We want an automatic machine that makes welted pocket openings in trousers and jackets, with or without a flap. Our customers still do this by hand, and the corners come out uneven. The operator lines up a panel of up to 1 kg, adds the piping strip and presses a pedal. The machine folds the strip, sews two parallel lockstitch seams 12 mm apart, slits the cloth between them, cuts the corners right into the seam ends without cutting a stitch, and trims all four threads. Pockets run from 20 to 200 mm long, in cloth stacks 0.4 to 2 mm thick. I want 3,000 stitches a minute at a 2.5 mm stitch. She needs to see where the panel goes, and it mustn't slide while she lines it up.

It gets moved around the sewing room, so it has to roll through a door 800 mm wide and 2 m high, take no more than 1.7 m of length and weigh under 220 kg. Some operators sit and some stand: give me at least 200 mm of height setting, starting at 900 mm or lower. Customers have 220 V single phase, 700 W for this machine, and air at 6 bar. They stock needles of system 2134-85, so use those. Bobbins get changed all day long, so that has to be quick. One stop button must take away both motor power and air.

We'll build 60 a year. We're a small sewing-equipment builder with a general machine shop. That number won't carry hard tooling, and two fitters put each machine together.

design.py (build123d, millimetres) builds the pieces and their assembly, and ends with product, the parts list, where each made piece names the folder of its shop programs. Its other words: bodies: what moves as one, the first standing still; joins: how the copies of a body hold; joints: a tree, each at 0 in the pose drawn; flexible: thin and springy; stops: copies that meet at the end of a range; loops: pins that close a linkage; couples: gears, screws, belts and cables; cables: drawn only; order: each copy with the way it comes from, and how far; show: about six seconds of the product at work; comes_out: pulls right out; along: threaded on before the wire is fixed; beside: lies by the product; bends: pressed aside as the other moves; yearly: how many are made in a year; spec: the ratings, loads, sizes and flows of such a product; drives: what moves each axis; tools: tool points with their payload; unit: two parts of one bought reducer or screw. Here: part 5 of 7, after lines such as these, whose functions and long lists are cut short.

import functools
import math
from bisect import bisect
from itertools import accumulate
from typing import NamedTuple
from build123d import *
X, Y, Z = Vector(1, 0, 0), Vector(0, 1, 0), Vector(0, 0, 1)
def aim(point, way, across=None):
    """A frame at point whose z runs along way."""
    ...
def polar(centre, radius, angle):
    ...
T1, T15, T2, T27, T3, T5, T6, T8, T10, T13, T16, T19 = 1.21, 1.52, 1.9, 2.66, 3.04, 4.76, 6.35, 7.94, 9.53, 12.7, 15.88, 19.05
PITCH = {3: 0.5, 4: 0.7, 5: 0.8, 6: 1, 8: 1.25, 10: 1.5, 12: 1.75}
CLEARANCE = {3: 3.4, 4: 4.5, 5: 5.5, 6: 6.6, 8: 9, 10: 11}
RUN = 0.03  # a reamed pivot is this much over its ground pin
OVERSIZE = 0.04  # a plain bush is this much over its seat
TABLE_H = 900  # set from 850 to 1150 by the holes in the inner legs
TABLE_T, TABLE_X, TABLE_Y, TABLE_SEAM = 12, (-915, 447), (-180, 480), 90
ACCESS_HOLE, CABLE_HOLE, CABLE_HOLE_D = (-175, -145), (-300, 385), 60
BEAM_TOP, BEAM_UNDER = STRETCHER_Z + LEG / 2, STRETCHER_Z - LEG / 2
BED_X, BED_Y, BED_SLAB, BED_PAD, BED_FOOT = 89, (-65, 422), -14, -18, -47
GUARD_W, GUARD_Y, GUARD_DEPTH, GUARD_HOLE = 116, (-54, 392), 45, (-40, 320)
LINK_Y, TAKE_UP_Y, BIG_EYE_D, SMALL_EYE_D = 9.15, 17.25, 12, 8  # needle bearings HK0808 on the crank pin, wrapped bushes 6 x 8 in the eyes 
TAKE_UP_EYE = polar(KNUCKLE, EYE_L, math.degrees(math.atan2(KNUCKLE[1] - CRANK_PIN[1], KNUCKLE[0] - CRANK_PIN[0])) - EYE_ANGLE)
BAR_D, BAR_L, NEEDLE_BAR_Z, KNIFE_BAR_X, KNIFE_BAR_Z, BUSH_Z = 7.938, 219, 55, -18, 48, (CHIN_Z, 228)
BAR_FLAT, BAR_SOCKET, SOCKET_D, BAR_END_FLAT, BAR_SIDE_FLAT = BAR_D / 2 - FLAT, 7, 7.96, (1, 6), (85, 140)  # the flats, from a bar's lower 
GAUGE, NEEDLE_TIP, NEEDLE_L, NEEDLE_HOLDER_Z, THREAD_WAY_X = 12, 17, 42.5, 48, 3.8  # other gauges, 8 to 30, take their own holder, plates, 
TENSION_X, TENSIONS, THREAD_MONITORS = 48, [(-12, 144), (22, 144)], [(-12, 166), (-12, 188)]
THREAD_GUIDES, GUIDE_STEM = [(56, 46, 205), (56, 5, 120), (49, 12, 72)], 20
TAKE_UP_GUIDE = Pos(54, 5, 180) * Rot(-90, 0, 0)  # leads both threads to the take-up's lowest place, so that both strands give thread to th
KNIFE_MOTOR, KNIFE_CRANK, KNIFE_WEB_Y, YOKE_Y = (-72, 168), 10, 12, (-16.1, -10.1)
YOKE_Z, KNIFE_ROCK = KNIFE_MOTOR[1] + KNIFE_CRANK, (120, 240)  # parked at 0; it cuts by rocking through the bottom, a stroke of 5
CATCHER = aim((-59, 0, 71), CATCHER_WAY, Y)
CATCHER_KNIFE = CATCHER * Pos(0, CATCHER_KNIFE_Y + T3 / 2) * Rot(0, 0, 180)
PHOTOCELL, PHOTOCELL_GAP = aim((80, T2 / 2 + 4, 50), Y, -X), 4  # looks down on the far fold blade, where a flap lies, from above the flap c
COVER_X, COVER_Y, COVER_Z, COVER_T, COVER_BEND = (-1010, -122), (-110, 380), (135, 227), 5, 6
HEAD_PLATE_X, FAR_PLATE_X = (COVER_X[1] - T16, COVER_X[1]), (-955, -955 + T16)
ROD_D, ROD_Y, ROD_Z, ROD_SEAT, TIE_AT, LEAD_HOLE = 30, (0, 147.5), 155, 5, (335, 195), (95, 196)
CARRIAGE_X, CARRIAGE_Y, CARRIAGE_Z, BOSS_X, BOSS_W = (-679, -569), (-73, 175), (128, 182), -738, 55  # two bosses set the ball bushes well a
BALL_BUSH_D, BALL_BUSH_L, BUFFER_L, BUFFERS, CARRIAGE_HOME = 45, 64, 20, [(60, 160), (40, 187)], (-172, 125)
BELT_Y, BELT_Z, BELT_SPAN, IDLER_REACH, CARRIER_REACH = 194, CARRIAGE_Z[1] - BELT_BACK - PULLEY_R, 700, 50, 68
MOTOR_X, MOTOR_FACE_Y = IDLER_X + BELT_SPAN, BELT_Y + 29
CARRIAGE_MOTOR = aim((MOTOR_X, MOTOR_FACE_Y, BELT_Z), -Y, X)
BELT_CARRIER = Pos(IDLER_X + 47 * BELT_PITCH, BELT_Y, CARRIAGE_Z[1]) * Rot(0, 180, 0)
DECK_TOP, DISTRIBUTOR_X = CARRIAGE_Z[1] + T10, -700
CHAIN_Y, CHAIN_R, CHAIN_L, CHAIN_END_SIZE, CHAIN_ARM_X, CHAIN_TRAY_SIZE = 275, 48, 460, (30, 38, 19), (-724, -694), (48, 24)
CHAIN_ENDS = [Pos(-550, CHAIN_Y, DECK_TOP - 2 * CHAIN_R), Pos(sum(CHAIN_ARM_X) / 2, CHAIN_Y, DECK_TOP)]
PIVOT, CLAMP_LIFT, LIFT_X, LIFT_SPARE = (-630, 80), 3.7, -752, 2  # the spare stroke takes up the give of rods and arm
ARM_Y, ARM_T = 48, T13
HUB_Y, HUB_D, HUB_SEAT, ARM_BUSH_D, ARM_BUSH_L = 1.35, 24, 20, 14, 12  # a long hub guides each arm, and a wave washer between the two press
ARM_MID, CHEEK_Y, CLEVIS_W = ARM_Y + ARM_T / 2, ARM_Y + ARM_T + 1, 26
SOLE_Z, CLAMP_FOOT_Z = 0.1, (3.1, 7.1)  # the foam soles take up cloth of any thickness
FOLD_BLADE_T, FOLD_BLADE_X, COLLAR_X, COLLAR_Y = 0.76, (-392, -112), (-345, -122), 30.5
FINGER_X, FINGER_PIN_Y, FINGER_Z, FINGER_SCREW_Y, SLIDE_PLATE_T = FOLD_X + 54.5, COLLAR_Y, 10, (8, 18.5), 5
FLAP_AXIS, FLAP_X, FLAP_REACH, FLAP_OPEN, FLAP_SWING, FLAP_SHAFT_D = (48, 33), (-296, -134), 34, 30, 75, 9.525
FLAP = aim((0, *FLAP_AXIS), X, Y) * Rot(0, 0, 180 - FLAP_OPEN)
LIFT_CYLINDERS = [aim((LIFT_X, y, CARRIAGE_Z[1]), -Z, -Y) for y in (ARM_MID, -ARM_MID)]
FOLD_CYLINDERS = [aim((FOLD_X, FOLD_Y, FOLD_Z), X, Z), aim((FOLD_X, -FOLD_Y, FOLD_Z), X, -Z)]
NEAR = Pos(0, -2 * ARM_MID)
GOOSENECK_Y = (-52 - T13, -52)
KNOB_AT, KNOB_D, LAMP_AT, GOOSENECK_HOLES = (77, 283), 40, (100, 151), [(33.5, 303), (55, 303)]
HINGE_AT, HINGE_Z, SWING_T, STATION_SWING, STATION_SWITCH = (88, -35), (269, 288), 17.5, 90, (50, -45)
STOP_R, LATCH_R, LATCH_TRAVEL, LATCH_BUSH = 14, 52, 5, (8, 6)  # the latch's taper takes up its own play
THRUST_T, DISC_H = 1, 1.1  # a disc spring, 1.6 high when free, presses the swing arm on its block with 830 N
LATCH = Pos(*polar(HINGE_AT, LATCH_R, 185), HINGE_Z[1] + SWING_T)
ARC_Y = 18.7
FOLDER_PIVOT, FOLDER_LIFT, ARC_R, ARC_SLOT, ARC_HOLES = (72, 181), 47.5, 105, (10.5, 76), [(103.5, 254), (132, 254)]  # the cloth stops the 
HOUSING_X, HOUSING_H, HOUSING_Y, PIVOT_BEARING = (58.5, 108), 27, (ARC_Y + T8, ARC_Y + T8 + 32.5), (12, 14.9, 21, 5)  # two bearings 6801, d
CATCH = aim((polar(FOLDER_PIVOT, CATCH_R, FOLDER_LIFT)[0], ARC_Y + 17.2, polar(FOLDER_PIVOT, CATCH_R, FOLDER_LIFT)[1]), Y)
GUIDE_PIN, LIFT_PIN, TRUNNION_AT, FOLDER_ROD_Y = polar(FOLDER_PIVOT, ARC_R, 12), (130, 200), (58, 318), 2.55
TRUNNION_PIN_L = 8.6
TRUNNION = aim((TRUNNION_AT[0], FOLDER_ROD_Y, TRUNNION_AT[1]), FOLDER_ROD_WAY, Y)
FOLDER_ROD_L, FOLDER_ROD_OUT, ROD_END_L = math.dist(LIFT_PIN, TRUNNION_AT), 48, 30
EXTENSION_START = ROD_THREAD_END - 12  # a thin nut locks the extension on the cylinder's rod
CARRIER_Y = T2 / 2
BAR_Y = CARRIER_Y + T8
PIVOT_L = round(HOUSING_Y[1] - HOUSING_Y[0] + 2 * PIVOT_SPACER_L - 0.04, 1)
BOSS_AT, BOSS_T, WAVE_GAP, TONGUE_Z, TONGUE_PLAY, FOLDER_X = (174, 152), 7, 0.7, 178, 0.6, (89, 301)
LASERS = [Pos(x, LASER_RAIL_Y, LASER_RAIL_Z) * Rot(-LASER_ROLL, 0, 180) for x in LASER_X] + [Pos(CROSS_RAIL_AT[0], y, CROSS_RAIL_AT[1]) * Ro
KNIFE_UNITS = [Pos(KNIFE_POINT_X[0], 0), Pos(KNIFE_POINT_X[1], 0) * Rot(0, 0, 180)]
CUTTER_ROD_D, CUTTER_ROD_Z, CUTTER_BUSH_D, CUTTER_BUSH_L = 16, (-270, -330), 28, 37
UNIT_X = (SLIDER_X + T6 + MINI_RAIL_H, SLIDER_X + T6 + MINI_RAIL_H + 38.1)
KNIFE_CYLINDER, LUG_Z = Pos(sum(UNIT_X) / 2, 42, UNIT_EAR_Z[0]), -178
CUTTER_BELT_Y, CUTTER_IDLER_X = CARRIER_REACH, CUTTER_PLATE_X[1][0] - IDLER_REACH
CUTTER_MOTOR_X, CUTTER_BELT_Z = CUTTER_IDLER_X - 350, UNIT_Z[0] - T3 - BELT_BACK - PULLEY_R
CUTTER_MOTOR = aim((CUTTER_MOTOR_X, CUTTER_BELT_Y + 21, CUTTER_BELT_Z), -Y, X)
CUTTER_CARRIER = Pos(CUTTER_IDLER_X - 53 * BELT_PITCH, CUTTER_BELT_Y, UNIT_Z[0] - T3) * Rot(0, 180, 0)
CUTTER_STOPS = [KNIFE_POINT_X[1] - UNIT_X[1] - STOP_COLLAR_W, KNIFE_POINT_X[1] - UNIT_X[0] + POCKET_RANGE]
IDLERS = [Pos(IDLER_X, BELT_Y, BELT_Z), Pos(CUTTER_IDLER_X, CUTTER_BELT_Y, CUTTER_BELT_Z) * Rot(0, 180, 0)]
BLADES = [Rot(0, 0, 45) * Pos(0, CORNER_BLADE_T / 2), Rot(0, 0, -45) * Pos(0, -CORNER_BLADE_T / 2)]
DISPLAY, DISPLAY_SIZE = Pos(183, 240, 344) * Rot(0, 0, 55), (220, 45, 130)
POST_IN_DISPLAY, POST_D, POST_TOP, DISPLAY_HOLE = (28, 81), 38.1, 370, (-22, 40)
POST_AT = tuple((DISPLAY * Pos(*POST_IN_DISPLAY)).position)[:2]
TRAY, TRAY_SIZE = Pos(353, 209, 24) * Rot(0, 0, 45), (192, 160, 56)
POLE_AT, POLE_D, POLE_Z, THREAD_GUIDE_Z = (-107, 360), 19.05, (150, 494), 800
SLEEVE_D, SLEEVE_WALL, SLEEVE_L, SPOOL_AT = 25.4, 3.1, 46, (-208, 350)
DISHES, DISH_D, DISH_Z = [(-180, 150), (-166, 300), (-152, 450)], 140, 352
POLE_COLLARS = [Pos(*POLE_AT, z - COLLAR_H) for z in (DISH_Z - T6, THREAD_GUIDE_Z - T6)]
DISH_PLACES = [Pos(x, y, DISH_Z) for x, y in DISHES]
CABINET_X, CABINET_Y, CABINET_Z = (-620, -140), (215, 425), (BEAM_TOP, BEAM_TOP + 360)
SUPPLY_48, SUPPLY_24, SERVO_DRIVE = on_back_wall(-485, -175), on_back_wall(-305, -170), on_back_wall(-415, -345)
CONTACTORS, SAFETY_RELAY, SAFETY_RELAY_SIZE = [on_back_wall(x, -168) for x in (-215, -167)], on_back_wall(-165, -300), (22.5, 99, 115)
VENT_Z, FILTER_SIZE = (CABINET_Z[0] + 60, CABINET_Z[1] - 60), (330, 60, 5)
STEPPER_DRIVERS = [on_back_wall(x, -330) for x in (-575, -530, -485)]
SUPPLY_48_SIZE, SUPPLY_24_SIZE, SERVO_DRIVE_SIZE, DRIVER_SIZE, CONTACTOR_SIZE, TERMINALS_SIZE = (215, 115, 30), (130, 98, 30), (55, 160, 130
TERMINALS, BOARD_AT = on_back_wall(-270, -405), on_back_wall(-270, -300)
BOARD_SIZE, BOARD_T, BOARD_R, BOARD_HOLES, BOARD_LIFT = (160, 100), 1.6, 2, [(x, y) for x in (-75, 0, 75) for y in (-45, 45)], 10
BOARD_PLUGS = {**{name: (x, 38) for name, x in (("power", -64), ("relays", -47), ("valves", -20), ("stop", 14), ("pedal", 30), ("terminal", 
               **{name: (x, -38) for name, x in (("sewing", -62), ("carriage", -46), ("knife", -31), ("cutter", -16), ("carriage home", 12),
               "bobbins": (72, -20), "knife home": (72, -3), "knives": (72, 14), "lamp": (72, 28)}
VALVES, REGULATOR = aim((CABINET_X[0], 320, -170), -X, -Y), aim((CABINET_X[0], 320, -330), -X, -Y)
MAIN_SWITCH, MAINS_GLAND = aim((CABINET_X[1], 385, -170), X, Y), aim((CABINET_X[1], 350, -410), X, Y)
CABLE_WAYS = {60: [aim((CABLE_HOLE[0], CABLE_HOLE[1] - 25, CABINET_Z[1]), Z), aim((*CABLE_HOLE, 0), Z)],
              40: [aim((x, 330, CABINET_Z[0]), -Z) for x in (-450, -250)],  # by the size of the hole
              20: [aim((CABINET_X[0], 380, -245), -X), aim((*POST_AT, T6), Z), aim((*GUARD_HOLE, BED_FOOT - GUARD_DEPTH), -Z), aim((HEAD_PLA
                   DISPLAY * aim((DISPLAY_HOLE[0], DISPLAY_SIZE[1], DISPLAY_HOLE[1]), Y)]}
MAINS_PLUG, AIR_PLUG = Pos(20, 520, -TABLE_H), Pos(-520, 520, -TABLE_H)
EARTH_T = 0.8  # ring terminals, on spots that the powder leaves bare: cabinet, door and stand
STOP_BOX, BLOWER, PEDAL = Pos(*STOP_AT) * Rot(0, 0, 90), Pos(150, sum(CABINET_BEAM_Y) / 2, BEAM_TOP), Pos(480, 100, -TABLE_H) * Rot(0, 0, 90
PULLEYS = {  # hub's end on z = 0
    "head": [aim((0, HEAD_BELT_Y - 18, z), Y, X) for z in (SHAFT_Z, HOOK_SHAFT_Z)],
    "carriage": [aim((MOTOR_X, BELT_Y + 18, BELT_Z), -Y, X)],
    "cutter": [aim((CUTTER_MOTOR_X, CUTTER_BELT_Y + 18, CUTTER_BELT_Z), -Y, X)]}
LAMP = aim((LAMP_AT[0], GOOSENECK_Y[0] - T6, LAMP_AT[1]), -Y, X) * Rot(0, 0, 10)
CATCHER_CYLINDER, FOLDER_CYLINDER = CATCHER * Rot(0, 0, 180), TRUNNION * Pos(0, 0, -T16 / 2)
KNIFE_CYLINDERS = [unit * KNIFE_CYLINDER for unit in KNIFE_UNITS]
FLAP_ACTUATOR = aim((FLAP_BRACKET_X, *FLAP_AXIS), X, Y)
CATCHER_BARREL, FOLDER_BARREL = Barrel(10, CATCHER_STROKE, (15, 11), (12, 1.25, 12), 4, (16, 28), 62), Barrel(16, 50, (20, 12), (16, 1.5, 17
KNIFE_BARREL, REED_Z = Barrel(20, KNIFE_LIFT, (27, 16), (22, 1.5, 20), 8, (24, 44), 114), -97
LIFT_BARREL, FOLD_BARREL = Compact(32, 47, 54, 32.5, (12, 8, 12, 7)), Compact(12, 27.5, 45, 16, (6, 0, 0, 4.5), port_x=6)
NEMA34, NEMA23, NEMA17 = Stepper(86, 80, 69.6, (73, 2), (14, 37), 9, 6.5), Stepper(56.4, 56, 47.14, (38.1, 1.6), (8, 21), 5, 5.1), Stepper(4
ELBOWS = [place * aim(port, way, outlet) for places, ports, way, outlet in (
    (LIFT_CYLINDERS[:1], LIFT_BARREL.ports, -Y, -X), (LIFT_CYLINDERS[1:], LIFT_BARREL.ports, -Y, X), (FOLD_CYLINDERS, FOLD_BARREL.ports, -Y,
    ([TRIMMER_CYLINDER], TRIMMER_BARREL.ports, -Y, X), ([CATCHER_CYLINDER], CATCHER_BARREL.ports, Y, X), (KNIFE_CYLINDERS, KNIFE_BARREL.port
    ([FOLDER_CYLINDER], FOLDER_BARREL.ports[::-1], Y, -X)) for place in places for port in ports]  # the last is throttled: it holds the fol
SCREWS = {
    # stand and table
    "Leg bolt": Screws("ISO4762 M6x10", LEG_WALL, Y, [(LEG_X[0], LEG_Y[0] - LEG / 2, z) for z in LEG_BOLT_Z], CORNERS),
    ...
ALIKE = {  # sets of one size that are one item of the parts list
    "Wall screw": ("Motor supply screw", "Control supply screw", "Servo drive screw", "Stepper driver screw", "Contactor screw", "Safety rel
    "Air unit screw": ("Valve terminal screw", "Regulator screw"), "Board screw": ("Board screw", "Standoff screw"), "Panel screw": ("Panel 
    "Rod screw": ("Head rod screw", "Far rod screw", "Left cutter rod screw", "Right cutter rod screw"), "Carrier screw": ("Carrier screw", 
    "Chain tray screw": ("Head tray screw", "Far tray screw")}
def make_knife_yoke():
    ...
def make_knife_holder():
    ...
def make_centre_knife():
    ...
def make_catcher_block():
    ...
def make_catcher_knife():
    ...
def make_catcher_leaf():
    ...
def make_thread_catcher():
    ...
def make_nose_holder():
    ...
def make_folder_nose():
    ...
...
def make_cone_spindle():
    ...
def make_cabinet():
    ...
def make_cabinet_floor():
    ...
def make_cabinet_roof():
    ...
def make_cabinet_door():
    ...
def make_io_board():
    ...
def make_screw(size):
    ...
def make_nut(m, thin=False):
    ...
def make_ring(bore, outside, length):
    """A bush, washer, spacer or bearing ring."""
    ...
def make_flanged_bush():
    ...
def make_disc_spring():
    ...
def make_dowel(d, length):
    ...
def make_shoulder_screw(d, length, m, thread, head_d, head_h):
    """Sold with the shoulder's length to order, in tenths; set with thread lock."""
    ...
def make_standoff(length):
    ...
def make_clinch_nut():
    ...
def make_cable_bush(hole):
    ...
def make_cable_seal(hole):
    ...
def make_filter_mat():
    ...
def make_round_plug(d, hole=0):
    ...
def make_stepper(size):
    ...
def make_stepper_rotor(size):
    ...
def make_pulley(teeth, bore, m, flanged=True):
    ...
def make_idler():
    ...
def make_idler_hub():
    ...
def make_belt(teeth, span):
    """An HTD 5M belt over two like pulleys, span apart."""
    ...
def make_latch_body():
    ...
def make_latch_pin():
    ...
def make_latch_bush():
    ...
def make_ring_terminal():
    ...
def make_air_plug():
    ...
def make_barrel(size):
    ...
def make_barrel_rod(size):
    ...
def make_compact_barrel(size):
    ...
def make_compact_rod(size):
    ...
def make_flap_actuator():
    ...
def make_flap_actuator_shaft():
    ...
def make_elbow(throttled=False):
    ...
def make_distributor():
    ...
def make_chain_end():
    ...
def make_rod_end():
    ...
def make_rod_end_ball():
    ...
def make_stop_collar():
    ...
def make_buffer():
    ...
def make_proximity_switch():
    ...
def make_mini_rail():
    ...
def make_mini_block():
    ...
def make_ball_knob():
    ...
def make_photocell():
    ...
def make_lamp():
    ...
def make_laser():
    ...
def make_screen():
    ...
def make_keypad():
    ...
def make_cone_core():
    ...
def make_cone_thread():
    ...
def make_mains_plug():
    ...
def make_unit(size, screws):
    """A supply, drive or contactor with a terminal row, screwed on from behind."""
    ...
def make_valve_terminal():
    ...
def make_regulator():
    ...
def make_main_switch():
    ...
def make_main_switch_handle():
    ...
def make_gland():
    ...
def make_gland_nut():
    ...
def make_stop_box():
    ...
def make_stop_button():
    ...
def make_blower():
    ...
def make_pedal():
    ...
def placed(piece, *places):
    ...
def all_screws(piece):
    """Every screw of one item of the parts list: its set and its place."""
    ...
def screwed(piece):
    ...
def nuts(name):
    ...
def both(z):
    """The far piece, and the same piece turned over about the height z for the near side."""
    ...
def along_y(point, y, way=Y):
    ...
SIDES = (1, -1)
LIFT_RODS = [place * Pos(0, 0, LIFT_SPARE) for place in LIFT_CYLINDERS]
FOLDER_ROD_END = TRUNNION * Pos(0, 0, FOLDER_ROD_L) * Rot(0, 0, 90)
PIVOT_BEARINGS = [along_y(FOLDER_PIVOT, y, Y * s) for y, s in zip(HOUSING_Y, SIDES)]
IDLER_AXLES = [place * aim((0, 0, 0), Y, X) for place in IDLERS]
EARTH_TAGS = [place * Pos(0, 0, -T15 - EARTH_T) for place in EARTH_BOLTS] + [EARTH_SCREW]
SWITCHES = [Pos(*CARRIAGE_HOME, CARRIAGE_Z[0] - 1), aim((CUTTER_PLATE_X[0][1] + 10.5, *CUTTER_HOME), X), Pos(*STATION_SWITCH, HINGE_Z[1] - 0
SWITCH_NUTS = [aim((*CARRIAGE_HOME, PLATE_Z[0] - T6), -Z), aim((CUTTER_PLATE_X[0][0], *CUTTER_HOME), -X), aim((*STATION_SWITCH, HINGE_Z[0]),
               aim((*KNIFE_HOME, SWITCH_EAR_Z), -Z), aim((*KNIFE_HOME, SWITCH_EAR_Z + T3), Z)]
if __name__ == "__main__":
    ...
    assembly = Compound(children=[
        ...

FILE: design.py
        *placed(make_shoulder_screw(5, 6.2, 4, 6, 9, 3), along_y((KNIFE_MOTOR[0], YOKE_Z), -10, -Y)),  # Eccentric pin
        *placed(make_knife_yoke()),  # Knife yoke
        *placed(make_knife_holder()),  # Knife holder
        *placed(make_centre_knife()),  # Centre knife
        *placed(make_catcher_block(), CATCHER),  # Catcher block
        *placed(make_barrel(CATCHER_BARREL), CATCHER_CYLINDER),  # Catcher cylinder
        *placed(make_barrel_rod(CATCHER_BARREL), CATCHER_CYLINDER),  # Catcher rod
        *placed(make_thread_catcher(), CATCHER),  # Thread catcher
        *placed(make_catcher_knife(), CATCHER_KNIFE),  # Catcher knife
        *placed(make_catcher_leaf(), CATCHER),  # Catcher leaf
        *placed(make_nose_holder()),  # Nose holder
        *placed(make_folder_nose()),  # Folder nose
        *placed(make_nose_sole()),  # Nose sole
        *placed(make_photocell(), PHOTOCELL),  # Photocell
        *placed(make_ring(CLEARANCE[3], 7, PHOTOCELL_GAP), *[PHOTOCELL * Pos(x, y, -PHOTOCELL_GAP) for x, y, _ in SCREWS["Photocell bolt"].heads]),  # Photocell spacer
        *placed(make_head_plate()),  # Head plate
        *placed(make_far_plate()),  # Far plate
        *placed(make_head_foot()),  # Head foot
        *placed(make_far_foot()),  # Far foot

        *placed(make_guide_rod(), *[Pos(0, y) for y in ROD_Y]),  # Guide rod
        *placed(make_tie_rod()),  # Tie rod
        *placed(make_buffer(), aim((HEAD_PLATE_X[0], *BUFFERS[0]), -X), aim((FAR_PLATE_X[1], *BUFFERS[1]), X)),  # Buffer
        *placed(make_switch_holder()),  # Switch holder
        *placed(make_proximity_switch(), *SWITCHES),  # Proximity switch
        *placed(make_nut(8, thin=True), *SWITCH_NUTS),  # Switch nut
        *placed(make_motor_plate()),  # Motor plate
        *placed(make_stepper(NEMA34), CARRIAGE_MOTOR),  # Carriage motor
        *placed(make_stepper_rotor(NEMA34), CARRIAGE_MOTOR),  # Carriage motor rotor
        *placed(make_pulley(20, NEMA34.shaft[0], 4), *PULLEYS["carriage"]),  # Carriage pulley
        *placed(make_idler_plate(), *IDLERS),  # Idler plate
        *placed(make_idler_hub(), *IDLER_AXLES),  # Idler hub
        *placed(make_idler(), *IDLER_AXLES),  # Idler
        *placed(make_belt(20, BELT_SPAN), IDLER_AXLES[0]),  # Carriage belt
        *placed(make_belt_carrier(), BELT_CARRIER, CUTTER_CARRIER),  # Belt carrier
        *placed(make_belt_clamp(), BELT_CARRIER, CUTTER_CARRIER),  # Belt clamp
        *placed(make_carriage()),  # Carriage
        *placed(make_ring(ROD_D + RUN, BALL_BUSH_D, BALL_BUSH_L), *[aim((x, y, ROD_Z), X * s) for x, s in zip((BOSS_X, CARRIAGE_X[1]), SIDES) for y in ROD_Y]),  # Carriage ball bush
        *placed(make_deck()),  # Deck
        *placed(make_distributor(), Pos(DISTRIBUTOR_X, 0, DECK_TOP)),  # Air distributor
        *placed(make_chain_tray()),  # Chain tray
        *placed(make_chain_end(), CHAIN_ENDS[0]),  # Fixed chain end
        *placed(make_chain_end(), CHAIN_ENDS[1]),  # Moving chain end
        *placed(make_cheek(), Pos(), Pos(0, -2 * CHEEK_Y - T10)),  # Cheek
        *placed(make_pivot_shaft()),  # Pivot shaft
        *placed(make_ring(6.4, 22, 3), *[along_y(PIVOT, s * (CHEEK_Y + T10), Y * s) for s in SIDES]),  # Pivot washer
        *placed(make_ring(13, 24, 0.5), along_y(PIVOT, -0.25)),  # Arm washer
        *placed(make_compact_barrel(LIFT_BARREL), *LIFT_CYLINDERS),  # Lift cylinder
        *placed(make_compact_rod(LIFT_BARREL), *LIFT_RODS),  # Lift rod
        *placed(make_clevis(), Pos(), NEAR),  # Clevis
        *placed(make_dowel(8, CLEVIS_W), *[along_y((LIFT_X, PIVOT[1]), s * ARM_MID - CLEVIS_W / 2) for s in SIDES]),  # Clevis pin
        *placed(make_clamp_arm(), Pos(), NEAR),  # Clamp arm
        *placed(make_arm_hub(), *[along_y(PIVOT, 0, Y * s) for s in SIDES]),  # Arm hub
        *placed(make_flanged_bush(), *[along_y(PIVOT, s * y, way * s) for s in SIDES for y, way in ((ARM_Y + ARM_T, Y), (HUB_Y, -Y))]),  # Arm bush
        *placed(make_far_clamp_foot()),  # Far clamp foot
        *placed(make_near_clamp_foot()),  # Near clamp foot
        *placed(make_clamp_sole(), *both((SOLE_Z + CLAMP_FOOT_Z[0]) / 2)),  # Clamp sole
        *placed(make_fold_blade()),  # Fold blade
        *placed(make_near_fold_blade()),  # Near fold blade
        *placed(make_guide_collar(), *[Pos(x, s * COLLAR_Y, CLAMP_FOOT_Z[1]) for s in SIDES for x in COLLAR_X]),  # Guide collar
        *placed(make_compact_barrel(FOLD_BARREL), *FOLD_CYLINDERS),  # Fold cylinder
        *placed(make_compact_rod(FOLD_BARREL), *FOLD_CYLINDERS),  # Fold rod
        *placed(make_fold_finger(), Pos(), Pos(2 * FINGER_X + T8, 0) * Rot(0, 0, 180)),  # Fold finger
        *placed(make_dowel(4, 12), *[Pos(FINGER_X + T8 / 2, s * FINGER_PIN_Y, FINGER_Z - 4) for s in SIDES]),  # Finger pin
        *placed(make_flap_bracket()),  # Flap bracket
        *placed(make_flap_lug()),  # Flap lug
        *placed(make_flap_actuator(), FLAP_ACTUATOR),  # Flap actuator
        *placed(make_flap_actuator_shaft(), FLAP_ACTUATOR * Rot(0, 0, 180 - FLAP_OPEN)),  # Flap actuator shaft
        *placed(make_flap_shaft(), FLAP),  # Flap shaft
        *placed(make_flap_plate(), FLAP),  # Flap plate
        *placed(make_elbow(), *ELBOWS[:-1]),  # Elbow
        *placed(make_elbow(throttled=True), ELBOWS[-1]),  # Throttle elbow
        *placed(make_cover()),  # Cover
        *placed(make_cover_grip()),  # Cover grip
        *placed(make_gooseneck()),  # Gooseneck
        *placed(make_lamp_arm()),  # Lamp arm
        *placed(make_ball_knob(), along_y(KNOB_AT, GOOSENECK_Y[0] - T6, -Y)),  # Ball knob
        *placed(make_lamp(), LAMP),  # Needle lamp
        *placed(make_hinge_block()),  # Hinge block
        *placed(make_dowel(5, 16), Pos(*polar(HINGE_AT, STOP_R, 90), HINGE_Z[1] - 9.5)),  # Stop pin
        *placed(make_shoulder_screw(12, SWING_T + THRUST_T + DISC_H, 10, 14, 18, 8), Pos(*HINGE_AT, HINGE_Z[1])),  # Station pin
        *placed(make_ring(12.1, 26, THRUST_T), Pos(*HINGE_AT, HINGE_Z[1] + SWING_T)),  # Thrust washer
        *placed(make_disc_spring(), Pos(*HINGE_AT, HINGE_Z[1] + SWING_T + THRUST_T)),  # Disc spring
        *placed(make_swing_arm()),  # Swing arm
        *placed(make_latch_body(), LATCH, CATCH),  # Latch body
        *placed(make_latch_pin(), LATCH, CATCH * Pos(0, 0, LATCH_TRAVEL)),  # Latch pin
        *placed(make_latch_bush(), LATCH * Pos(0, 0, -SWING_T)),  # Latch bush
        *placed(make_nut(10, thin=True), CATCH * Pos(0, 0, ARC_Y + T8 - CATCH.position.Y)),  # Catch nut
        *placed(make_arc_plate()),  # Arc plate
        *placed(make_ring(8 + RUN, 10 + OVERSIZE, 6), along_y(TRUNNION_AT, ARC_Y + 1)),  # Trunnion bush
        *placed(make_pivot_housing()),  # Pivot housing
        *placed(make_ring(*PIVOT_BEARING[:2], PIVOT_BEARING[3]), *PIVOT_BEARINGS),  # Pivot inner ring
        *placed(make_ring(PIVOT_BEARING[1] + 0.1, *PIVOT_BEARING[2:]), *PIVOT_BEARINGS),  # Pivot outer ring
        *placed(make_pivot_spacer(), *[along_y(FOLDER_PIVOT, y) for y in (BAR_Y + T10, HOUSING_Y[1])]),  # Pivot spacer
        *placed(make_pivot_sleeve(), along_y(FOLDER_PIVOT, HOUSING_Y[0] + PIVOT_BEARING[3])),  # Pivot sleeve
        *placed(make_shoulder_screw(12, PIVOT_L, 8, 9, 18, 5), along_y(FOLDER_PIVOT, BAR_Y + T10)),  # Folder pivot
        *placed(make_folder_bar()),  # Folder bar
        *placed(make_shoulder_screw(12, 8.4, 8, 9, 18, 5), along_y(GUIDE_PIN, BAR_Y + T10)),  # Guide pin
        *placed(make_folder_carrier()),  # Folder carrier
        *placed(make_pivot_boss()),  # Pivot boss
        *placed(make_ring(10.5, 20, 0.5), along_y(BOSS_AT, CARRIER_Y, -Y)),  # Boss washer
        *placed(make_shoulder_screw(8, 8.2, 6, 9, 13, 4), along_y((BOSS_AT[0], TONGUE_Z), BAR_Y, -Y)),  # Carrier tongue screw
        *placed(make_folder_blade()),  # Folder blade
        *placed(make_folder_sole()),  # Folder sole
        *placed(make_trunnion(), TRUNNION),  # Trunnion
        *placed(make_shoulder_screw(8, TRUNNION_PIN_L, 5, 6, 13, 5), along_y(TRUNNION_AT, ARC_Y - 0.1)),  # Trunnion pin
        *placed(make_barrel(FOLDER_BARREL), FOLDER_CYLINDER),  # Folder cylinder
        *placed(make_barrel_rod(FOLDER_BARREL), FOLDER_CYLINDER * Pos(0, 0, FOLDER_ROD_OUT)),  # Folder rod
        *placed(make_nut(6, thin=True), TRUNNION * aim((0, 0, EXTENSION_START), -Z)),  # Folder rod nut
        *placed(make_rod_extension(), TRUNNION),  # Rod extension
        *placed(make_screw("ROD M6x20"), FOLDER_ROD_END * Pos(0, 0, 10 - ROD_END_L)),  # Rod end stud
        *placed(make_rod_end(), FOLDER_ROD_END),  # Rod end
        *placed(make_rod_end_ball(), FOLDER_ROD_END),  # Rod end ball
        *placed(make_shoulder_screw(6, 11, 5, 8, 9, 4), along_y(LIFT_PIN, BAR_Y, -Y)),  # Lift pin
        *placed(make_rail_block()),  # Rail block
        *placed(make_laser_rail()),  # Laser rail
        *placed(make_cross_laser_rail()),  # Cross laser rail
        *placed(make_laser_clamp(), *LASERS),  # Laser clamp
        *placed(make_laser(), *LASERS),  # Laser
        *placed(make_left_cutter_plate()),  # Left cutter plate
        *placed(make_right_cutter_plate()),  # Right cutter plate
        *placed(make_cutter_rod(), *[Pos(0, 0, z) for z in CUTTER_ROD_Z]),  # Cutter rod
        *placed(make_stop_collar(), *[aim((x, 0, CUTTER_ROD_Z[0]), X, -Y) for x in CUTTER_STOPS]),  # Stop collar
        *placed(make_cutter_motor_plate()),  # Cutter motor plate
        *placed(make_stepper(NEMA23), CUTTER_MOTOR),  # Cutter motor
        *placed(make_stepper_rotor(NEMA23), CUTTER_MOTOR),  # Cutter motor rotor
        *placed(make_pulley(20, NEMA23.shaft[0], 4), *PULLEYS["cutter"]),  # Cutter pulley
        *placed(make_belt(20, CUTTER_IDLER_X - CUTTER_MOTOR_X), aim((CUTTER_MOTOR_X, CUTTER_BELT_Y, CUTTER_BELT_Z), Y, X)),  # Cutter belt
        *placed(make_knife_carriage(), *KNIFE_UNITS),  # Knife carriage
        *placed(make_ring(CUTTER_ROD_D + RUN, CUTTER_BUSH_D, CUTTER_BUSH_L), *[unit * aim((UNIT_X[0] + 0.5, 0, z), X) for unit in KNIFE_UNITS for z in CUTTER_ROD_Z]),  # Cutter ball bush
        *placed(make_mini_rail(), *KNIFE_UNITS),  # Knife rail
        *placed(make_mini_block(), *KNIFE_UNITS),  # Knife rail block
        *placed(make_barrel(KNIFE_BARREL), *KNIFE_CYLINDERS),  # Knife cylinder
        *placed(make_barrel_rod(KNIFE_BARREL), *KNIFE_CYLINDERS),  # Knife rod
        *placed(make_nut(8, thin=True), *[aim((place.position.X, place.position.Y, LUG_Z - T13 / 2), -Z) for place in KNIFE_CYLINDERS]),  # Knife rod nut
        *placed(make_knife_slider(), *KNIFE_UNITS),  # Knife slider
        *placed(make_knife_lug(), *KNIFE_UNITS),  # Knife lug
        *placed(make_blade_holder(), *KNIFE_UNITS),  # Blade holder
        *placed(make_corner_blade(), *[unit * BLADES[0] for unit in KNIFE_UNITS]),  # Corner blade
        *placed(make_opposite_corner_blade(), *[unit * BLADES[1] for unit in KNIFE_UNITS]),  # Opposite corner blade
        *placed(make_post_foot()),  # Post foot
        *placed(make_display_post()),  # Display post
        *placed(make_round_plug(POST_D, 16), Pos(*POST_AT, POST_TOP)),  # Post cap
        *placed(make_display_clamp(), DISPLAY),  # Display clamp
        *placed(make_display_case(), DISPLAY),  # Display case
        *placed(make_standoff(40), *[place * Pos(0, 0, -T2 - 40) for place in SCREWS["Panel spacer screw"].places]),  # Panel spacer
        *placed(make_display_panel(), DISPLAY),  # Display panel
        *placed(make_screen(), DISPLAY),  # Screen
        *placed(make_keypad(), DISPLAY),  # Keypad
        *placed(make_tray(), TRAY),  # Tray
        *placed(make_ring(CLEARANCE[5], 12, 24), *[place * Pos(0, 0, -T1 - 24) for place in SCREWS["Tray screw"].places]),  # Tray spacer
        *placed(make_pole_holder()),  # Pole holder
        *placed(make_thread_pole(), Pos(), Pos(0, 0, POLE_Z[1] - POLE_Z[0])),  # Thread pole
        *placed(make_round_plug(POLE_D), Pos(*POLE_AT, 2 * POLE_Z[1] - POLE_Z[0])),  # Pole cap
        *placed(make_pole_sleeve()),  # Pole sleeve
        *placed(make_pole_collar(), *POLE_COLLARS),  # Pole collar
        *placed(make_pole_arm(), Pos(), Pos(0, 0, THREAD_GUIDE_Z - DISH_Z)),  # Pole arm
        *placed(make_ring(3.5, 6.5, 6), *[Pos(x, y, THREAD_GUIDE_Z - T6) for x, y in DISHES]),  # Thread eyelet
        *placed(make_thread_dish(), *DISH_PLACES),  # Thread dish
        *placed(make_cone_spindle(), *DISH_PLACES),  # Cone spindle
        *placed(make_cone_core(), *DISH_PLACES[:2]),  # Cone core
        *placed(make_cone_thread(), *DISH_PLACES[:2]),  # Cone thread
        *placed(make_ring(8, 22, 62), aim((*SPOOL_AT, COVER_Z[1] + 14), X)),  # Spool core
        *placed(make_ring(22, 28, 56), aim((SPOOL_AT[0] + 4, SPOOL_AT[1], COVER_Z[1] + 14), X)),  # Spool thread
        *placed(make_cabinet()),  # Cabinet
        *placed(make_cabinet_floor()),  # Cabinet floor
        *placed(make_cabinet_roof()),  # Cabinet roof
        *placed(make_clinch_nut(), *[place * Pos(0, 0, -2 * T15) * Rot(180, 0, 0) for place in SCREWS["Door screw"].places]),  # Clinch nut
        *placed(make_cable_bush(60), *CABLE_WAYS[60]),  # Large cable bush
        *placed(make_cable_bush(40), *CABLE_WAYS[40]),  # Medium cable bush
        *placed(make_cable_bush(20), *CABLE_WAYS[20]),  # Small cable bush
        *placed(make_cable_seal(60), CABLE_WAYS[60][0]),  # Large cable seal
        *placed(make_cable_seal(40), *CABLE_WAYS[40]),  # Medium cable seal
        *placed(make_cabinet_door()),  # Cabinet door
        *placed(make_filter_mat(), *[Pos(sum(CABINET_X) / 2, CABINET_Y[1], z) for z in VENT_Z]),  # Filter mat
        *placed(make_unit(SUPPLY_48_SIZE, "Motor supply screw"), SUPPLY_48),  # Motor supply
        *placed(make_unit(SUPPLY_24_SIZE, "Control supply screw"), SUPPLY_24),  # Control supply
        *placed(make_unit(SERVO_DRIVE_SIZE, "Servo drive screw"), SERVO_DRIVE),  # Servo drive
        *placed(make_unit(DRIVER_SIZE, "Stepper driver screw"), *STEPPER_DRIVERS),  # Stepper driver
        *placed(make_unit(CONTACTOR_SIZE, "Contactor screw"), *CONTACTORS),  # Contactor
        *placed(make_unit(SAFETY_RELAY_SIZE, "Safety relay screw"), SAFETY_RELAY),  # Safety relay
        *placed(make_unit(TERMINALS_SIZE, "Terminal screw"), TERMINALS),  # Terminal row
        *placed(make_standoff(BOARD_LIFT), *[BOARD_AT * Pos(x, y) for x, y in BOARD_HOLES]),  # Board standoff
        *placed(make_io_board(), BOARD_AT * Pos(0, 0, BOARD_LIFT)),  # IO board
        *placed(make_valve_terminal(), VALVES),  # Valve terminal
        *placed(make_regulator(), REGULATOR),  # Air regulator
        *placed(make_main_switch(), MAIN_SWITCH),  # Main switch
        *placed(make_main_switch_handle(), MAIN_SWITCH),  # Main switch handle
        *placed(make_gland(), MAINS_GLAND),  # Mains gland
        *placed(make_gland_nut(), MAINS_GLAND * Pos(0, 0, -T15 - 5)),  # Gland nut
        *placed(make_stop_box(), STOP_BOX),  # Stop box
        *placed(make_stop_button(), STOP_BOX),  # Stop button
        *placed(make_blower(), BLOWER),  # Blower
        *placed(make_pedal(), PEDAL),  # Pedal
        *placed(make_mains_plug(), MAINS_PLUG),  # Mains plug
        *placed(make_air_plug(), AIR_PLUG),  # Air plug
        *placed(make_ring_terminal(), *EARTH_TAGS),  # Ring terminal
        *nuts("Earth bolt"),  # Earth nut
        *nuts("Photocell bolt"),  # Photocell nut
        *nuts("Idler bolt"),  # Idler nut
        *nuts("Chain end bolt"),  # Chain end nut
        *nuts("Cabinet bolt"),  # Cabinet nut
        *nuts("Blower bolt"),  # Blower nut
        *screwed("Leg bolt"),  # Leg bolt
        *screwed("Table screw"),  # Table screw
        *screwed("Slide plate screw"),  # Slide plate screw
        *screwed("Bed plate screw"),  # Bed plate screw
        *screwed("Throat plate screw"),  # Throat plate screw
        *screwed("Cloth guide screw"),  # Cloth guide screw
        *screwed("Suction box screw"),  # Suction box screw
        *screwed("Rest screw"),  # Rest screw
        *screwed("Head lock"),  # Head lock
        *screwed("Trimmer screw"),  # Trimmer screw
        *screwed("Bobbin knife screw"),  # Bobbin knife screw
        *screwed("Hinge bar screw"),  # Hinge bar screw
        *screwed("Hinge strap screw"),  # Hinge strap screw
        *screwed("Spring lug screw"),  # Spring lug screw
        *screwed("Hook guard screw"),  # Hook guard screw
        *screwed("Pillar bolt"),  # Pillar bolt
        *screwed("Hook box screw"),  # Hook box screw
        *screwed("Bearing block screw"),  # Bearing block screw
        *screwed("Head pulley set screw"),  # Head pulley set screw
        *screwed("Servo screw"),  # Servo screw
        *screwed("Handwheel set screw"),  # Handwheel set screw
        *screwed("Crank set screw"),  # Crank set screw
        *screwed("Needle bar set screw"),  # Needle bar set screw
        *screwed("Needle holder screw"),  # Needle holder screw
        *screwed("Needle set screw"),  # Needle set screw
        *screwed("Yoke screw"),  # Yoke screw
        *screwed("Knife holder screw"),  # Knife holder screw
        *screwed("Centre knife screw"),  # Centre knife screw
        *screwed("Knife bracket screw"),  # Knife bracket screw
        *screwed("Knife motor screw"),  # Knife motor screw
        *screwed("Eccentric set screw"),  # Eccentric set screw
        *screwed("Catcher block screw"),  # Catcher block screw
        *screwed("Catcher knife screw"),  # Catcher knife screw
        *screwed("Catcher leaf screw"),  # Catcher leaf screw
        *screwed("Face screw"),  # Face screw
        *screwed("Nose holder screw"),  # Nose holder screw
        *screwed("Nose screw"),  # Nose screw
        *screwed("Photocell bolt"),  # Photocell bolt
        *screwed("Foot bolt"),  # Foot bolt
        *screwed("End plate screw"),  # End plate screw
        *screwed("Rod screw"),  # Rod screw
        *screwed("Switch holder screw"),  # Switch holder screw
        *screwed("Motor plate screw"),  # Motor plate screw
        *screwed("Carriage motor screw"),  # Carriage motor screw
        *screwed("Carriage pulley set screw"),  # Carriage pulley set screw
        *screwed("Idler plate screw"),  # Idler plate screw
        *screwed("Idler bolt"),  # Idler bolt
        *screwed("Carrier screw"),  # Carrier screw
        *screwed("Stop collar screw"),  # Stop collar screw
        *screwed("Belt clamp screw"),  # Belt clamp screw
        *screwed("Cheek screw"),  # Cheek screw
        *screwed("Deck screw"),  # Deck screw
        *screwed("Lift cylinder screw"),  # Lift cylinder screw
        *screwed("Distributor screw"),  # Distributor screw
        *screwed("Pivot screw"),  # Pivot screw
        *screwed("Clamp foot screw"),  # Clamp foot screw
        *screwed("Collar screw"),  # Collar screw
        *screwed("Fold cylinder screw"),  # Fold cylinder screw
        *screwed("Finger screw"),  # Finger screw
        *screwed("Flap bracket screw"),  # Flap bracket screw
        *screwed("Flap actuator screw"),  # Flap actuator screw
        *screwed("Flap lug screw"),  # Flap lug screw
        *screwed("Flap set screw"),  # Flap set screw
        *screwed("Cover screw"),  # Cover screw
        *screwed("Chain tray screw"),  # Chain tray screw
        *screwed("Chain end bolt"),  # Chain end bolt
        *screwed("Chain end screw"),  # Chain end screw
        *screwed("Gooseneck screw"),  # Gooseneck screw
        *screwed("Hinge block screw"),  # Hinge block screw
        *screwed("Lamp screw"),  # Lamp screw
        *screwed("Arc plate screw"),  # Arc plate screw
        *screwed("Rail block screw"),  # Rail block screw
        *screwed("Housing screw"),  # Housing screw
        *screwed("Rail set screw"),  # Rail set screw
        *screwed("Cross rail set screw"),  # Cross rail set screw
        *screwed("Laser clamp screw"),  # Laser clamp screw
        *screwed("Laser set screw"),  # Laser set screw
        *screwed("Boss screw"),  # Boss screw
        *screwed("Folder blade screw"),  # Folder blade screw
        *screwed("Cutter bolt"),  # Cutter bolt
        *screwed("Fixed unit screw"),  # Fixed unit screw
        *screwed("Cutter motor plate screw"),  # Cutter motor plate screw
        *screwed("Cutter motor screw"),  # Cutter motor screw
        *screwed("Cutter pulley set screw"),  # Cutter pulley set screw
        *screwed("Knife rail screw"),  # Knife rail screw
        *screwed("Slider screw"),  # Slider screw
        *screwed("Knife lug screw"),  # Knife lug screw
        *screwed("Blade holder screw"),  # Blade holder screw
        *screwed("Corner blade screw"),  # Corner blade screw
        *screwed("Post screw"),  # Post screw
        *screwed("Display clamp screw"),  # Display clamp screw
        *screwed("Display case screw"),  # Display case screw
        *screwed("Panel screw"),  # Panel screw
        *screwed("Tray screw"),  # Tray screw
        *screwed("Pole holder screw"),  # Pole holder screw
        *screwed("Pole set screw"),  # Pole set screw
        *screwed("Sleeve set screw"),  # Sleeve set screw
        *screwed("Collar thumb screw"),  # Collar thumb screw
        *screwed("Pole collar screw"),  # Pole collar screw
        *screwed("Spindle screw"),  # Spindle screw
        *screwed("Cabinet bolt"),  # Cabinet bolt
        *screwed("Blower bolt"),  # Blower bolt
        *screwed("Earth bolt"),  # Earth bolt
        *screwed("Earth screw"),  # Earth screw
        *screwed("Door screw"),  # Door screw
        *screwed("Wall screw"),  # Wall screw
        *screwed("Board screw"),  # Board screw
        *screwed("Air unit screw"),  # Air unit screw
        *screwed("Stop box screw"),  # Stop box screw
    ])


# ---- Product
def listed(name):
    """The item that a set of screws belongs to, and how many of its copies come before the set."""
    for piece, sets in ALIKE.items():
        if name in sets:
            return piece, sum(len(SCREWS[other].places) for other in sets[:sets.index(name)])
    return name, 0


def each(text):
    """Copies by name: "Leg 1-4, Bar 2, Bed". A set of screws without numbers is all of it."""
    names = []
    for item in text.split(", "):
        if item[0] == "@":
            return [item]
        name, _, numbers = item.rpartition(" ") if item[-1].isdigit() else (item, "", f"1-{len(SCREWS[item].places) if item in SCREWS else 1}")
        piece, before = listed(name)
        names += [f"{piece}-{before + n}" for n in range(int(numbers.split("-")[0]), int(numbers.split("-")[-1]) + 1)]
    return names


def up(x, y, z):
    return [x, y, z + TABLE_H]


def at_y(point, y):
    return up(point[0], y, point[1])


def made(material, finish, names):
    return {name: {"folder": name.lower().replace(" ", "_").replace("-", "_"), "material": material, "finish": finish} for name in names.split(", ")}


def bought(what, finish, grams, material="steel", **more):
    return {"bought": what, "finish": finish, "grams": grams, "material": material, **more}


def male(d, z0, z1, pitch=None):
    return {"male": True, "d": d, "pitch": pitch or PITCH[d], "from": [0, 0, z0], "to": [0, 0, z1]}


def female(d, points, way, depth):
    return [{"male": False, "d": d, "pitch": PITCH.get(d, 1.5), "from": list(p), "to": list(Vector(p) + way * depth)} for p in points]


def tapped_for(name, depth):
    """The threads that a set of screws finds in a bought unit."""
    screws = SCREWS[name]
    return female(screws.m, [Vector(head) + screws.way * screws.grip for head in screws.heads], screws.way, depth)


def shoulder_screw(d, length, m, thread, more=""):
    return bought(f"precision shoulder screw {d} x {length:g}, M{m} x {thread}{more}", "bright steel", round(0.0062 * (d * d * length + m * m * thread + d ** 3), 1), threads=[male(m, 0, -thread)])


def round_cylinder(name, size, grams, more=""):
    what = f"round air cylinder {size.bore} x {size.stroke}, {round(0.6 * math.pi * size.bore ** 2 / 4)} N at 6 bar{more}"
    return {f"{name} cylinder": bought(what, "polished stainless steel", grams[0], threads=[male(size.nose[0], 0, size.nose[2], size.nose[1]), *female(5, size.ports, -Y, 4)]),
            f"{name} rod": bought(what, "chrome", grams[1], threads=[male(size.rod, *size.tip)])}


def compact_cylinder(name, size, grams, threads=(), kind="compact air cylinder"):
    what, (_, m, stud, out) = f"{kind} {size.bore} x {size.stroke}, {round(0.6 * math.pi * size.bore ** 2 / 4)} N at 6 bar", size.rod
    end = size.length + out
    return {f"{name} cylinder": bought(what, "aluminium", grams[0], "aluminium", threads=[*female(5, size.ports, Y, 5), *threads]),
            f"{name} rod": bought(what, "chrome", grams[1], threads=[male(m, end, end + stud)] if stud else female(3, [(0, y, end) for y in FINGER_SCREW_Y], Z, SLIDE_PLATE_T))}


def motor(name, what, grams, **more):
    return {f"{name} motor": bought(what, "black paint", grams[0], **more), f"{name} motor rotor": bought(what, "bright steel", grams[1])}


def pulley(teeth, bore, m, grams, more=""):
    return bought(f"timing pulley HTD 5M, {teeth} teeth, for 15 wide, bore {bore}{more}", "aluminium", grams, "aluminium", threads=female(m, [(0, bore / 2, 4)], Y, (teeth + 3 - bore) / 2))


def belt(length):
    return bought(f"timing belt HTD 5M, 15 wide, endless, {length} long", "black rubber", round(length * 0.051), "rubber", flexible=True)


def joined(how, *pairs):
    """Each pair: copies, and the one copy or as many copies that they are joined to."""
    return [[a, b, how] for left, right in pairs for a, b in zip(each(left), each(right) * len(each(left)))]


def hinge(name, on, moves, at, axis, limits=None, **more):
    return {"name": name, "type": "hinge", "on": on, "moves": moves, "at": at, "axis": list(axis), **({"range": list(limits)} if limits else {}), **more}


def slide(name, on, moves, at, axis, limits, **more):
    return {**hinge(name, on, moves, at, axis, limits, **more), "type": "slide"}


def drive(joint, by, rated, peak, speed):
    return {"joint": joint, "by": each(by), "rated": rated, "peak": peak, "speed": speed}


def put(copies, way=None, travel=60, **more):
    return [{"put": each(copies), **({"from": list(way), "travel": travel} if way is not None else {}), **more}]


def screw(copies):
    """Screws go in along their own axes."""
    steps = {}
    for copy in each(copies):
        name, _, number = copy.rpartition("-")
        screws, place = all_screws(name)[int(number) - 1]
        way = tuple(round(v, 4) for v in Plane(place).z_dir)
        steps.setdefault((name, way), {"put": [], "from": list(way), "travel": screws.length + screws.inside + 6})["put"].append(copy)
    return list(steps.values())


def plug_in(first, last):
    return [step for n in range(first, last + 1) for step in put(f"Elbow {n}", Plane(ELBOWS[n - 1]).z_dir, 8)]


def group(name, *steps, **way_in):
    """Built aside, then put in as one."""
    return [{"group": name, "steps": sum(steps, [])}, *put(f"@{name}", **way_in)]


def clamp_half(n, side, name):
    """The steps that build one arm of the clamp."""
    return [*put(f"Clamp arm {n}"), *put(f"Arm hub {n}", -Y * side, 20), *put(f"Arm bush {2 * n - 1}", Y * side, 15), *put(f"Arm bush {2 * n}", -Y * side, 15), *put(f"{name} clamp foot", -Y * side, 20),
            *screw(f"Clamp foot screw {3 * n - 2}-{3 * n}"), *put(f"Clamp sole {n}", -Z, 10), *put(FOLD_BLADES[n - 1], path=[[0, -2 * side, 0], [0, 0, 60]]), *put(f"Guide collar {2 * n - 1}-{2 * n}", Z, 20),
            *screw(f"Collar screw {2 * n - 1}-{2 * n}"), *put(f"Fold cylinder {n}, Fold rod {n}", Y * side, 60), *screw(f"Fold cylinder screw {2 * n - 1}-{2 * n}"),
            *group(f"finger {name}", put(f"Fold finger {n}"), put(f"Finger pin {n}", -Z, 15), way=Z, travel=60), *screw(f"Finger screw {2 * n - 1}-{2 * n}"), *plug_in(3 + 2 * n, 4 + 2 * n)]


def knife_unit(n, side):
    """The steps that build one corner knife."""
    return [*put(f"Knife carriage {n}"), *put(f"Cutter ball bush {2 * n - 1}-{2 * n}", -X * side, 45), *put(f"Knife cylinder {n}, Knife rod {n}", -Z, 60), *put(f"Knife rod nut {n}", Z, 30), *put(f"Knife lug {n}", Z, 30),
            *put(f"Knife rail {n}, Knife rail block {n}", -X * side, 30), *screw(f"Knife rail screw {2 * n - 1}-{2 * n}"), *put(f"Knife slider {n}", -X * side, 20),
            *screw(f"Slider screw {4 * n - 3}-{4 * n}, Knife lug screw {2 * n - 1}-{2 * n}"), *put(f"Blade holder {n}", -X * side, 20), *screw(f"Blade holder screw {2 * n - 1}-{2 * n}"),
            *put(f"Corner blade {n}", Z, 40), *put(f"Opposite corner blade {n}", Z, 40), *screw(f"Corner blade screw {4 * n - 3}-{4 * n}"), *plug_in(13 + 2 * n, 14 + 2 * n)]


def clamp_bodies(n, name):
    return {f"{name} lift rod": each(f"Lift rod {n}, Clevis {n}, Clevis pin {n}"),
            f"{name} fold rod": each(f"Fold rod {n}, Fold finger {n}, Finger pin {n}, Finger screw {2 * n - 1}-{2 * n}"), f"{name} fold blade": each(FOLD_BLADES[n - 1]),
            f"{name} clamp": each(f"Clamp arm {n}, Arm hub {n}, Arm bush {2 * n - 1}-{2 * n}, {name.title()} clamp foot, Clamp sole {n}, Clamp foot screw {3 * n - 2}-{3 * n}, Guide collar {2 * n - 1}-{2 * n}, "
                                  f"Collar screw {2 * n - 1}-{2 * n}, Fold cylinder {n}, Fold cylinder screw {2 * n - 1}-{2 * n}, Elbow {3 + 2 * n}-{4 + 2 * n}")
            + each("Flap bracket, Flap bracket screw, Flap actuator, Flap actuator screw, Flap lug, Flap lug screw, Elbow 9-10") * (name == "far")}

def knife_body(n):
    return each(f"Knife rail block {n}, Knife rod {n}, Knife rod nut {n}, Knife slider {n}, Knife lug {n}, Blade holder {n}, Corner blade {n}, Opposite corner blade {n}, Slider screw {4 * n - 3}-{4 * n}, "
                f"Knife lug screw {2 * n - 1}-{2 * n}, Blade holder screw {2 * n - 1}-{2 * n}, Corner blade screw {4 * n - 3}-{4 * n}")


def lead(d, finish, *spots):
    """A cable, tube or thread through points; a body's name among them carries the points that follow it."""
    body, way = "frame", []
    for spot in spots:
        if isinstance(spot, str):
            body = spot
        else:
            way.append((body, Vector(spot)))
    heading = lambda a, b: (chord := way[b][1] - way[a][1]) / math.sqrt(chord.length) if 0 <= a and b < len(way) else Vector()
    return {"d": d, "finish": finish, "through": [[body, up(*p), list((heading(k - 1, k) + heading(k, k + 1)).normalized())] for k, (body, p) in enumerate(way)]}


def at(place, *points):
    return [(place * Pos(*point)).position for point in points]


def terminal(place, size, k):
    """Out of terminal k of a unit in the cabinet, and forward into the wiring space."""
    x, y, z = size[0] * k / 7, size[1] / 2 - 12, size[2] - 6
    return at(place, (x, y, z), (x, y + 5, z), (x, y + 16, z + 18), (x, y + 8, max(z + 32, 120)))


def socket(place, size):
    return at(place, *[(0, size.side / 2 + out, z - size.length) for out, z in ((6, 9), (10, 9))])


def header(n):
    """Out of plug n of the I/O board."""
    x, y = BOARD_PLUGS[n]
    return at(BOARD_AT, (x, y, BOARD_LIFT + BOARD_T), (x, y, 45), (x, y, 130))


def mouth(n):
    """Into elbow n."""
    return at(ELBOWS[n - 1], (26, 0, 10), (13, 0, 10))


def valve(n):
    """Out of port n of the valve terminal, and over the top of the cabinet."""
    x, z = 11.5 * (n // 2 - 4.5), 6 + 9 * (n % 2)
    return at(VALVES, (x, 39, z), (x, 70, z), (x, 96, -20))


def riser(dx, dy, start=0):
    """Up from the cabinet and through the table."""
    x, y = CABLE_HOLE
    return [(x + dx, y - 25 + dy, CABINET_Z[1] - 35), (x + dx, y - 25 + dy, CABINET_Z[1]), (x + dx, y + dy, -TABLE_T), (x + dx, y + dy, 15)][start:]


def trunk(dy, dz):
    """On under the cover, over the carriage's motor and out through the head plate."""
    x = MOTOR_X - 28 + 2.2 * dy + dz
    return [(x - 50, 352, 70), (x - 8, 316, 140), (x, 313, 198), (x, 296, 215.5), (x, 215, 215.5), (x + 8, 140, 213), (-185, 102 + dy, 203 + dz),
            *[(x, LEAD_HOLE[0] + dy, LEAD_HOLE[1] + dz) for x in (-160, -138, -124, -116)]]


def aft(dx, dz):
    """On past the head's hinge, and forward along its arm."""
    return [(-268, 416 + dx, 50 + dz), (-190, 434 + dx, 48 + dz), (-125, 434 + dx, 42 + dz), "head", (-82 + dx, 412, 54 + dz), (-66 + dx, 365, 96 + dz), (-62 + dx, 290, 150 + dz)]


def over_gooseneck(dy):
    return [(-106, 70 + dy, 216), (-112, 0 + dy, 226), (-106, -34 + dy, 244), (-66, -44 + dy, 280), (-28, -42 + dy, 318)]


def earth(n, *way):
    """From the earth stud of the terminal row to ring terminal n."""
    return lead(3, "#7fae2c plastic", *at(TERMINALS, (64, 0, 60), (64, 0, 72)), *way, *at(EARTH_TAGS[n - 1], (24, 0, 3 if n == 3 else -2), (15, 0, EARTH_T / 2)))


def down(x, dx=0):
    """Down through the floor of the cabinet."""
    return [(x + dx, 345, CABINET_Z[0] + 35), (x + dx, 332, CABINET_Z[0]), (x + dx, 320, BEAM_UNDER - 15), (x + dx, 250, BEAM_UNDER - 30), (x + dx, 190, BEAM_UNDER)]


def guide(n):
    """Down through thread guide n."""
    return at(Pos(*THREAD_GUIDES[n - 1]), (0, 0, 3), (0, 0, -3))


def into_guard(dx, dy):
    """Up through the bush of the hook guard."""
    return ["head", *[(GUARD_HOLE[0] + dx, GUARD_HOLE[1] + dy, BED_FOOT - GUARD_DEPTH + z) for z in (-25, 0, 9)]]


def needle_thread(cone, tension, monitor, angles, side):
    """From a cone by its tension, its own monitor and the take-up to a needle."""
    (x, y), way = cone, side * GAUGE / 2
    return lead(0.3, BLACK, (x + 29, y, DISH_Z + 110), *[(x, y, THREAD_GUIDE_Z + z) for z in (-30, -8, 2)], (x + 22, y - 10, THREAD_GUIDE_Z + 3), (x + 34, y - 20, THREAD_GUIDE_Z - 30),
                "head", (48, 56, 270), *guide(1), *[(TENSION_X + 5, *polar(tension, 11.5, -a)) for a in range(0, 181, 45)], *[(TENSION_X + 11, *polar(monitor, 5.8, a)) for a in angles],
                *at(TAKE_UP_GUIDE, *[(0, 0, z) for z in (-5, -2, 2, 5)]), "take-up", *[(TAKE_UP_EYE[0], TAKE_UP_Y + y, TAKE_UP_EYE[1]) for y in (-2, 1, T8 - 1, T8 + 2)],
                "head", (54, 28, 222), (54.5, 20, 190), (55, 5, 150), *guide(2), *guide(3), (42, 10, 65.5),
                "needle bar", (THREAD_WAY_X + 4, way, NEEDLE_BAR_Z + BAR_SOCKET + 2.5), *[(THREAD_WAY_X, way, z) for z in (NEEDLE_BAR_Z + BAR_SOCKET - 1, NEEDLE_HOLDER_Z)],
                (1, way - side * 1.5, NEEDLE_TIP + 14), *[(0, way + side * out, NEEDLE_TIP + 3.8) for out in (-1, 1)])


def arm_tube(side, k, body, *end):
    """From the distributor, down beside an arm."""
    y, z = side * (24 - 12 * (k // 2)), DECK_TOP + 5 + 8 * (k % 2)
    return lead(4, TUBE, "carriage", (DISTRIBUTOR_X + 9, y, z), (-672, y, z + 2), (-635 + 6 * k, side * 70, 202), (-628 + 6 * k, side * 92, 175), (-620 + 6 * k, side * 90, 120),
                body, (-560, side * (70 + 5 * k), 84), (-505, side * (70 + 5 * k), 58), *end)


# Mains: 220 V 3.2 A by plug, gland and main switch to the terminal row (fuse, filter, earth stud, blower relay). It feeds the 24 V supply and the contactors.
# Earth: from that stud to cabinet, door and stand, and in their own leads to the blower and, by its motor, to the head.
# Two contactors in series: 220 V to the servo drive (sewing motor 550 W and its encoder), to the 48 V supply and, by the blower relay, to the blower.
# Stop: the button's two contacts go to the safety relay, which drops both contactors and the dump valve, watches the contactors' mirror contacts, and waits for the reset button.
# 48 V 7.3 A: three stepper drivers, for the carriage (5.6 A a phase), the corner knife position (2.8 A) and the centre knife (2 A, with encoder).
# 24 V 4.5 A: I/O board and safety relay. Outputs: ten valves, dump valve, first contactor, blower relay, tension release, five lasers (one output each), lamp, step and direction, the servo's speed, RS-232.
# Inputs: four proximity switches, two reed switches (corner knives down), two thread monitors, two bobbin sensors, needles up (5 V), pedal, the safety relay's signal.
# Air, 6 bar: by plug and hose to the regulator, and on to the valve terminal; ten tubes in the energy chain to the carriage, two each to folder, thread catcher, bobbin knife and both corner knives.
BLACK, GREY, TUBE = "black rubber", "grey rubber", "#b8b8ae plastic"
MONITOR_FORK, CHAIN_Z = (50, -18, 212), [end.position.Z + CHAIN_END_SIZE[2] / 2 for end in CHAIN_ENDS]
CHAIN_LOOP = ((CHAIN_ENDS[0].position.X + CHAIN_ENDS[1].position.X - CHAIN_END_SIZE[0] + math.pi * CHAIN_R - CHAIN_L) / 2, sum(CHAIN_Z) / 2)
CABLES = [
    lead(8, BLACK, *at(MAINS_PLUG, (0, 0, 18), (-30, 0, 18)), (-60, 500, -840), (-50, 440, -560), (-55, 440, -425), (-65, 375, -410), *at(MAINS_GLAND, (0, 0, 45), (0, 0, 25), (0, 0, -8), (0, 0, -22), (0, 25, -50)),
         *at(MAIN_SWITCH, (0, -70, -26), (0, -24, -26))),
    lead(6, GREY, *at(MAIN_SWITCH, (0, 0, -T15 - 50), (0, 0, -80), (25, -60, -85)), *terminal(TERMINALS, TERMINALS_SIZE, -2)[::-1]),
    *[lead(5, GREY, *terminal(*a), *terminal(*b)[::-1]) for a, b in (
        ((TERMINALS, TERMINALS_SIZE, -1), (CONTACTORS[1], CONTACTOR_SIZE, -2)), ((TERMINALS, TERMINALS_SIZE, 0), (SUPPLY_24, SUPPLY_24_SIZE, -2)),
        ((CONTACTORS[1], CONTACTOR_SIZE, 2), (CONTACTORS[0], CONTACTOR_SIZE, -2)), ((SAFETY_RELAY, SAFETY_RELAY_SIZE, 0), (CONTACTORS[1], CONTACTOR_SIZE, 0)),
        ((CONTACTORS[0], CONTACTOR_SIZE, 1), (SUPPLY_48, SUPPLY_48_SIZE, -2)), ((CONTACTORS[0], CONTACTOR_SIZE, 2), (SERVO_DRIVE, SERVO_DRIVE_SIZE, -2)),
        ((CONTACTORS[0], CONTACTOR_SIZE, -1), (TERMINALS, TERMINALS_SIZE, 2)),
        *[((SUPPLY_48, SUPPLY_48_SIZE, 2 - k), (place, DRIVER_SIZE, 2)) for k, place in enumerate(STEPPER_DRIVERS)])],
    *[lead(4, GREY, *header(plug), *terminal(*end)[::-1]) for plug, end in (
        ("power", (SUPPLY_24, SUPPLY_24_SIZE, 2)), ("sewing", (SERVO_DRIVE, SERVO_DRIVE_SIZE, 0)), ("relays", (CONTACTORS[0], CONTACTOR_SIZE, 0)), ("relays", (TERMINALS, TERMINALS_SIZE, 1)),
        ("stop", (SAFETY_RELAY, SAFETY_RELAY_SIZE, 2)), *[(plug, (place, DRIVER_SIZE, 0)) for plug, place in zip(("carriage", "knife", "cutter"), STEPPER_DRIVERS)])],
    lead(7, GREY, *header("valves"), (-420, 392, -250), *[(x, 382, -242.5) for x in (-590, -610, -624, -632)], *at(VALVES, (-50, -60, 22), (-50, -40, 12))),
    lead(4, GREY, *header("relays"), (-420, 385, -256), *[(x, 377, -249) for x in (-590, -610, -624, -632)], *at(REGULATOR, (22, 72, 24), (22, 50, 22))),
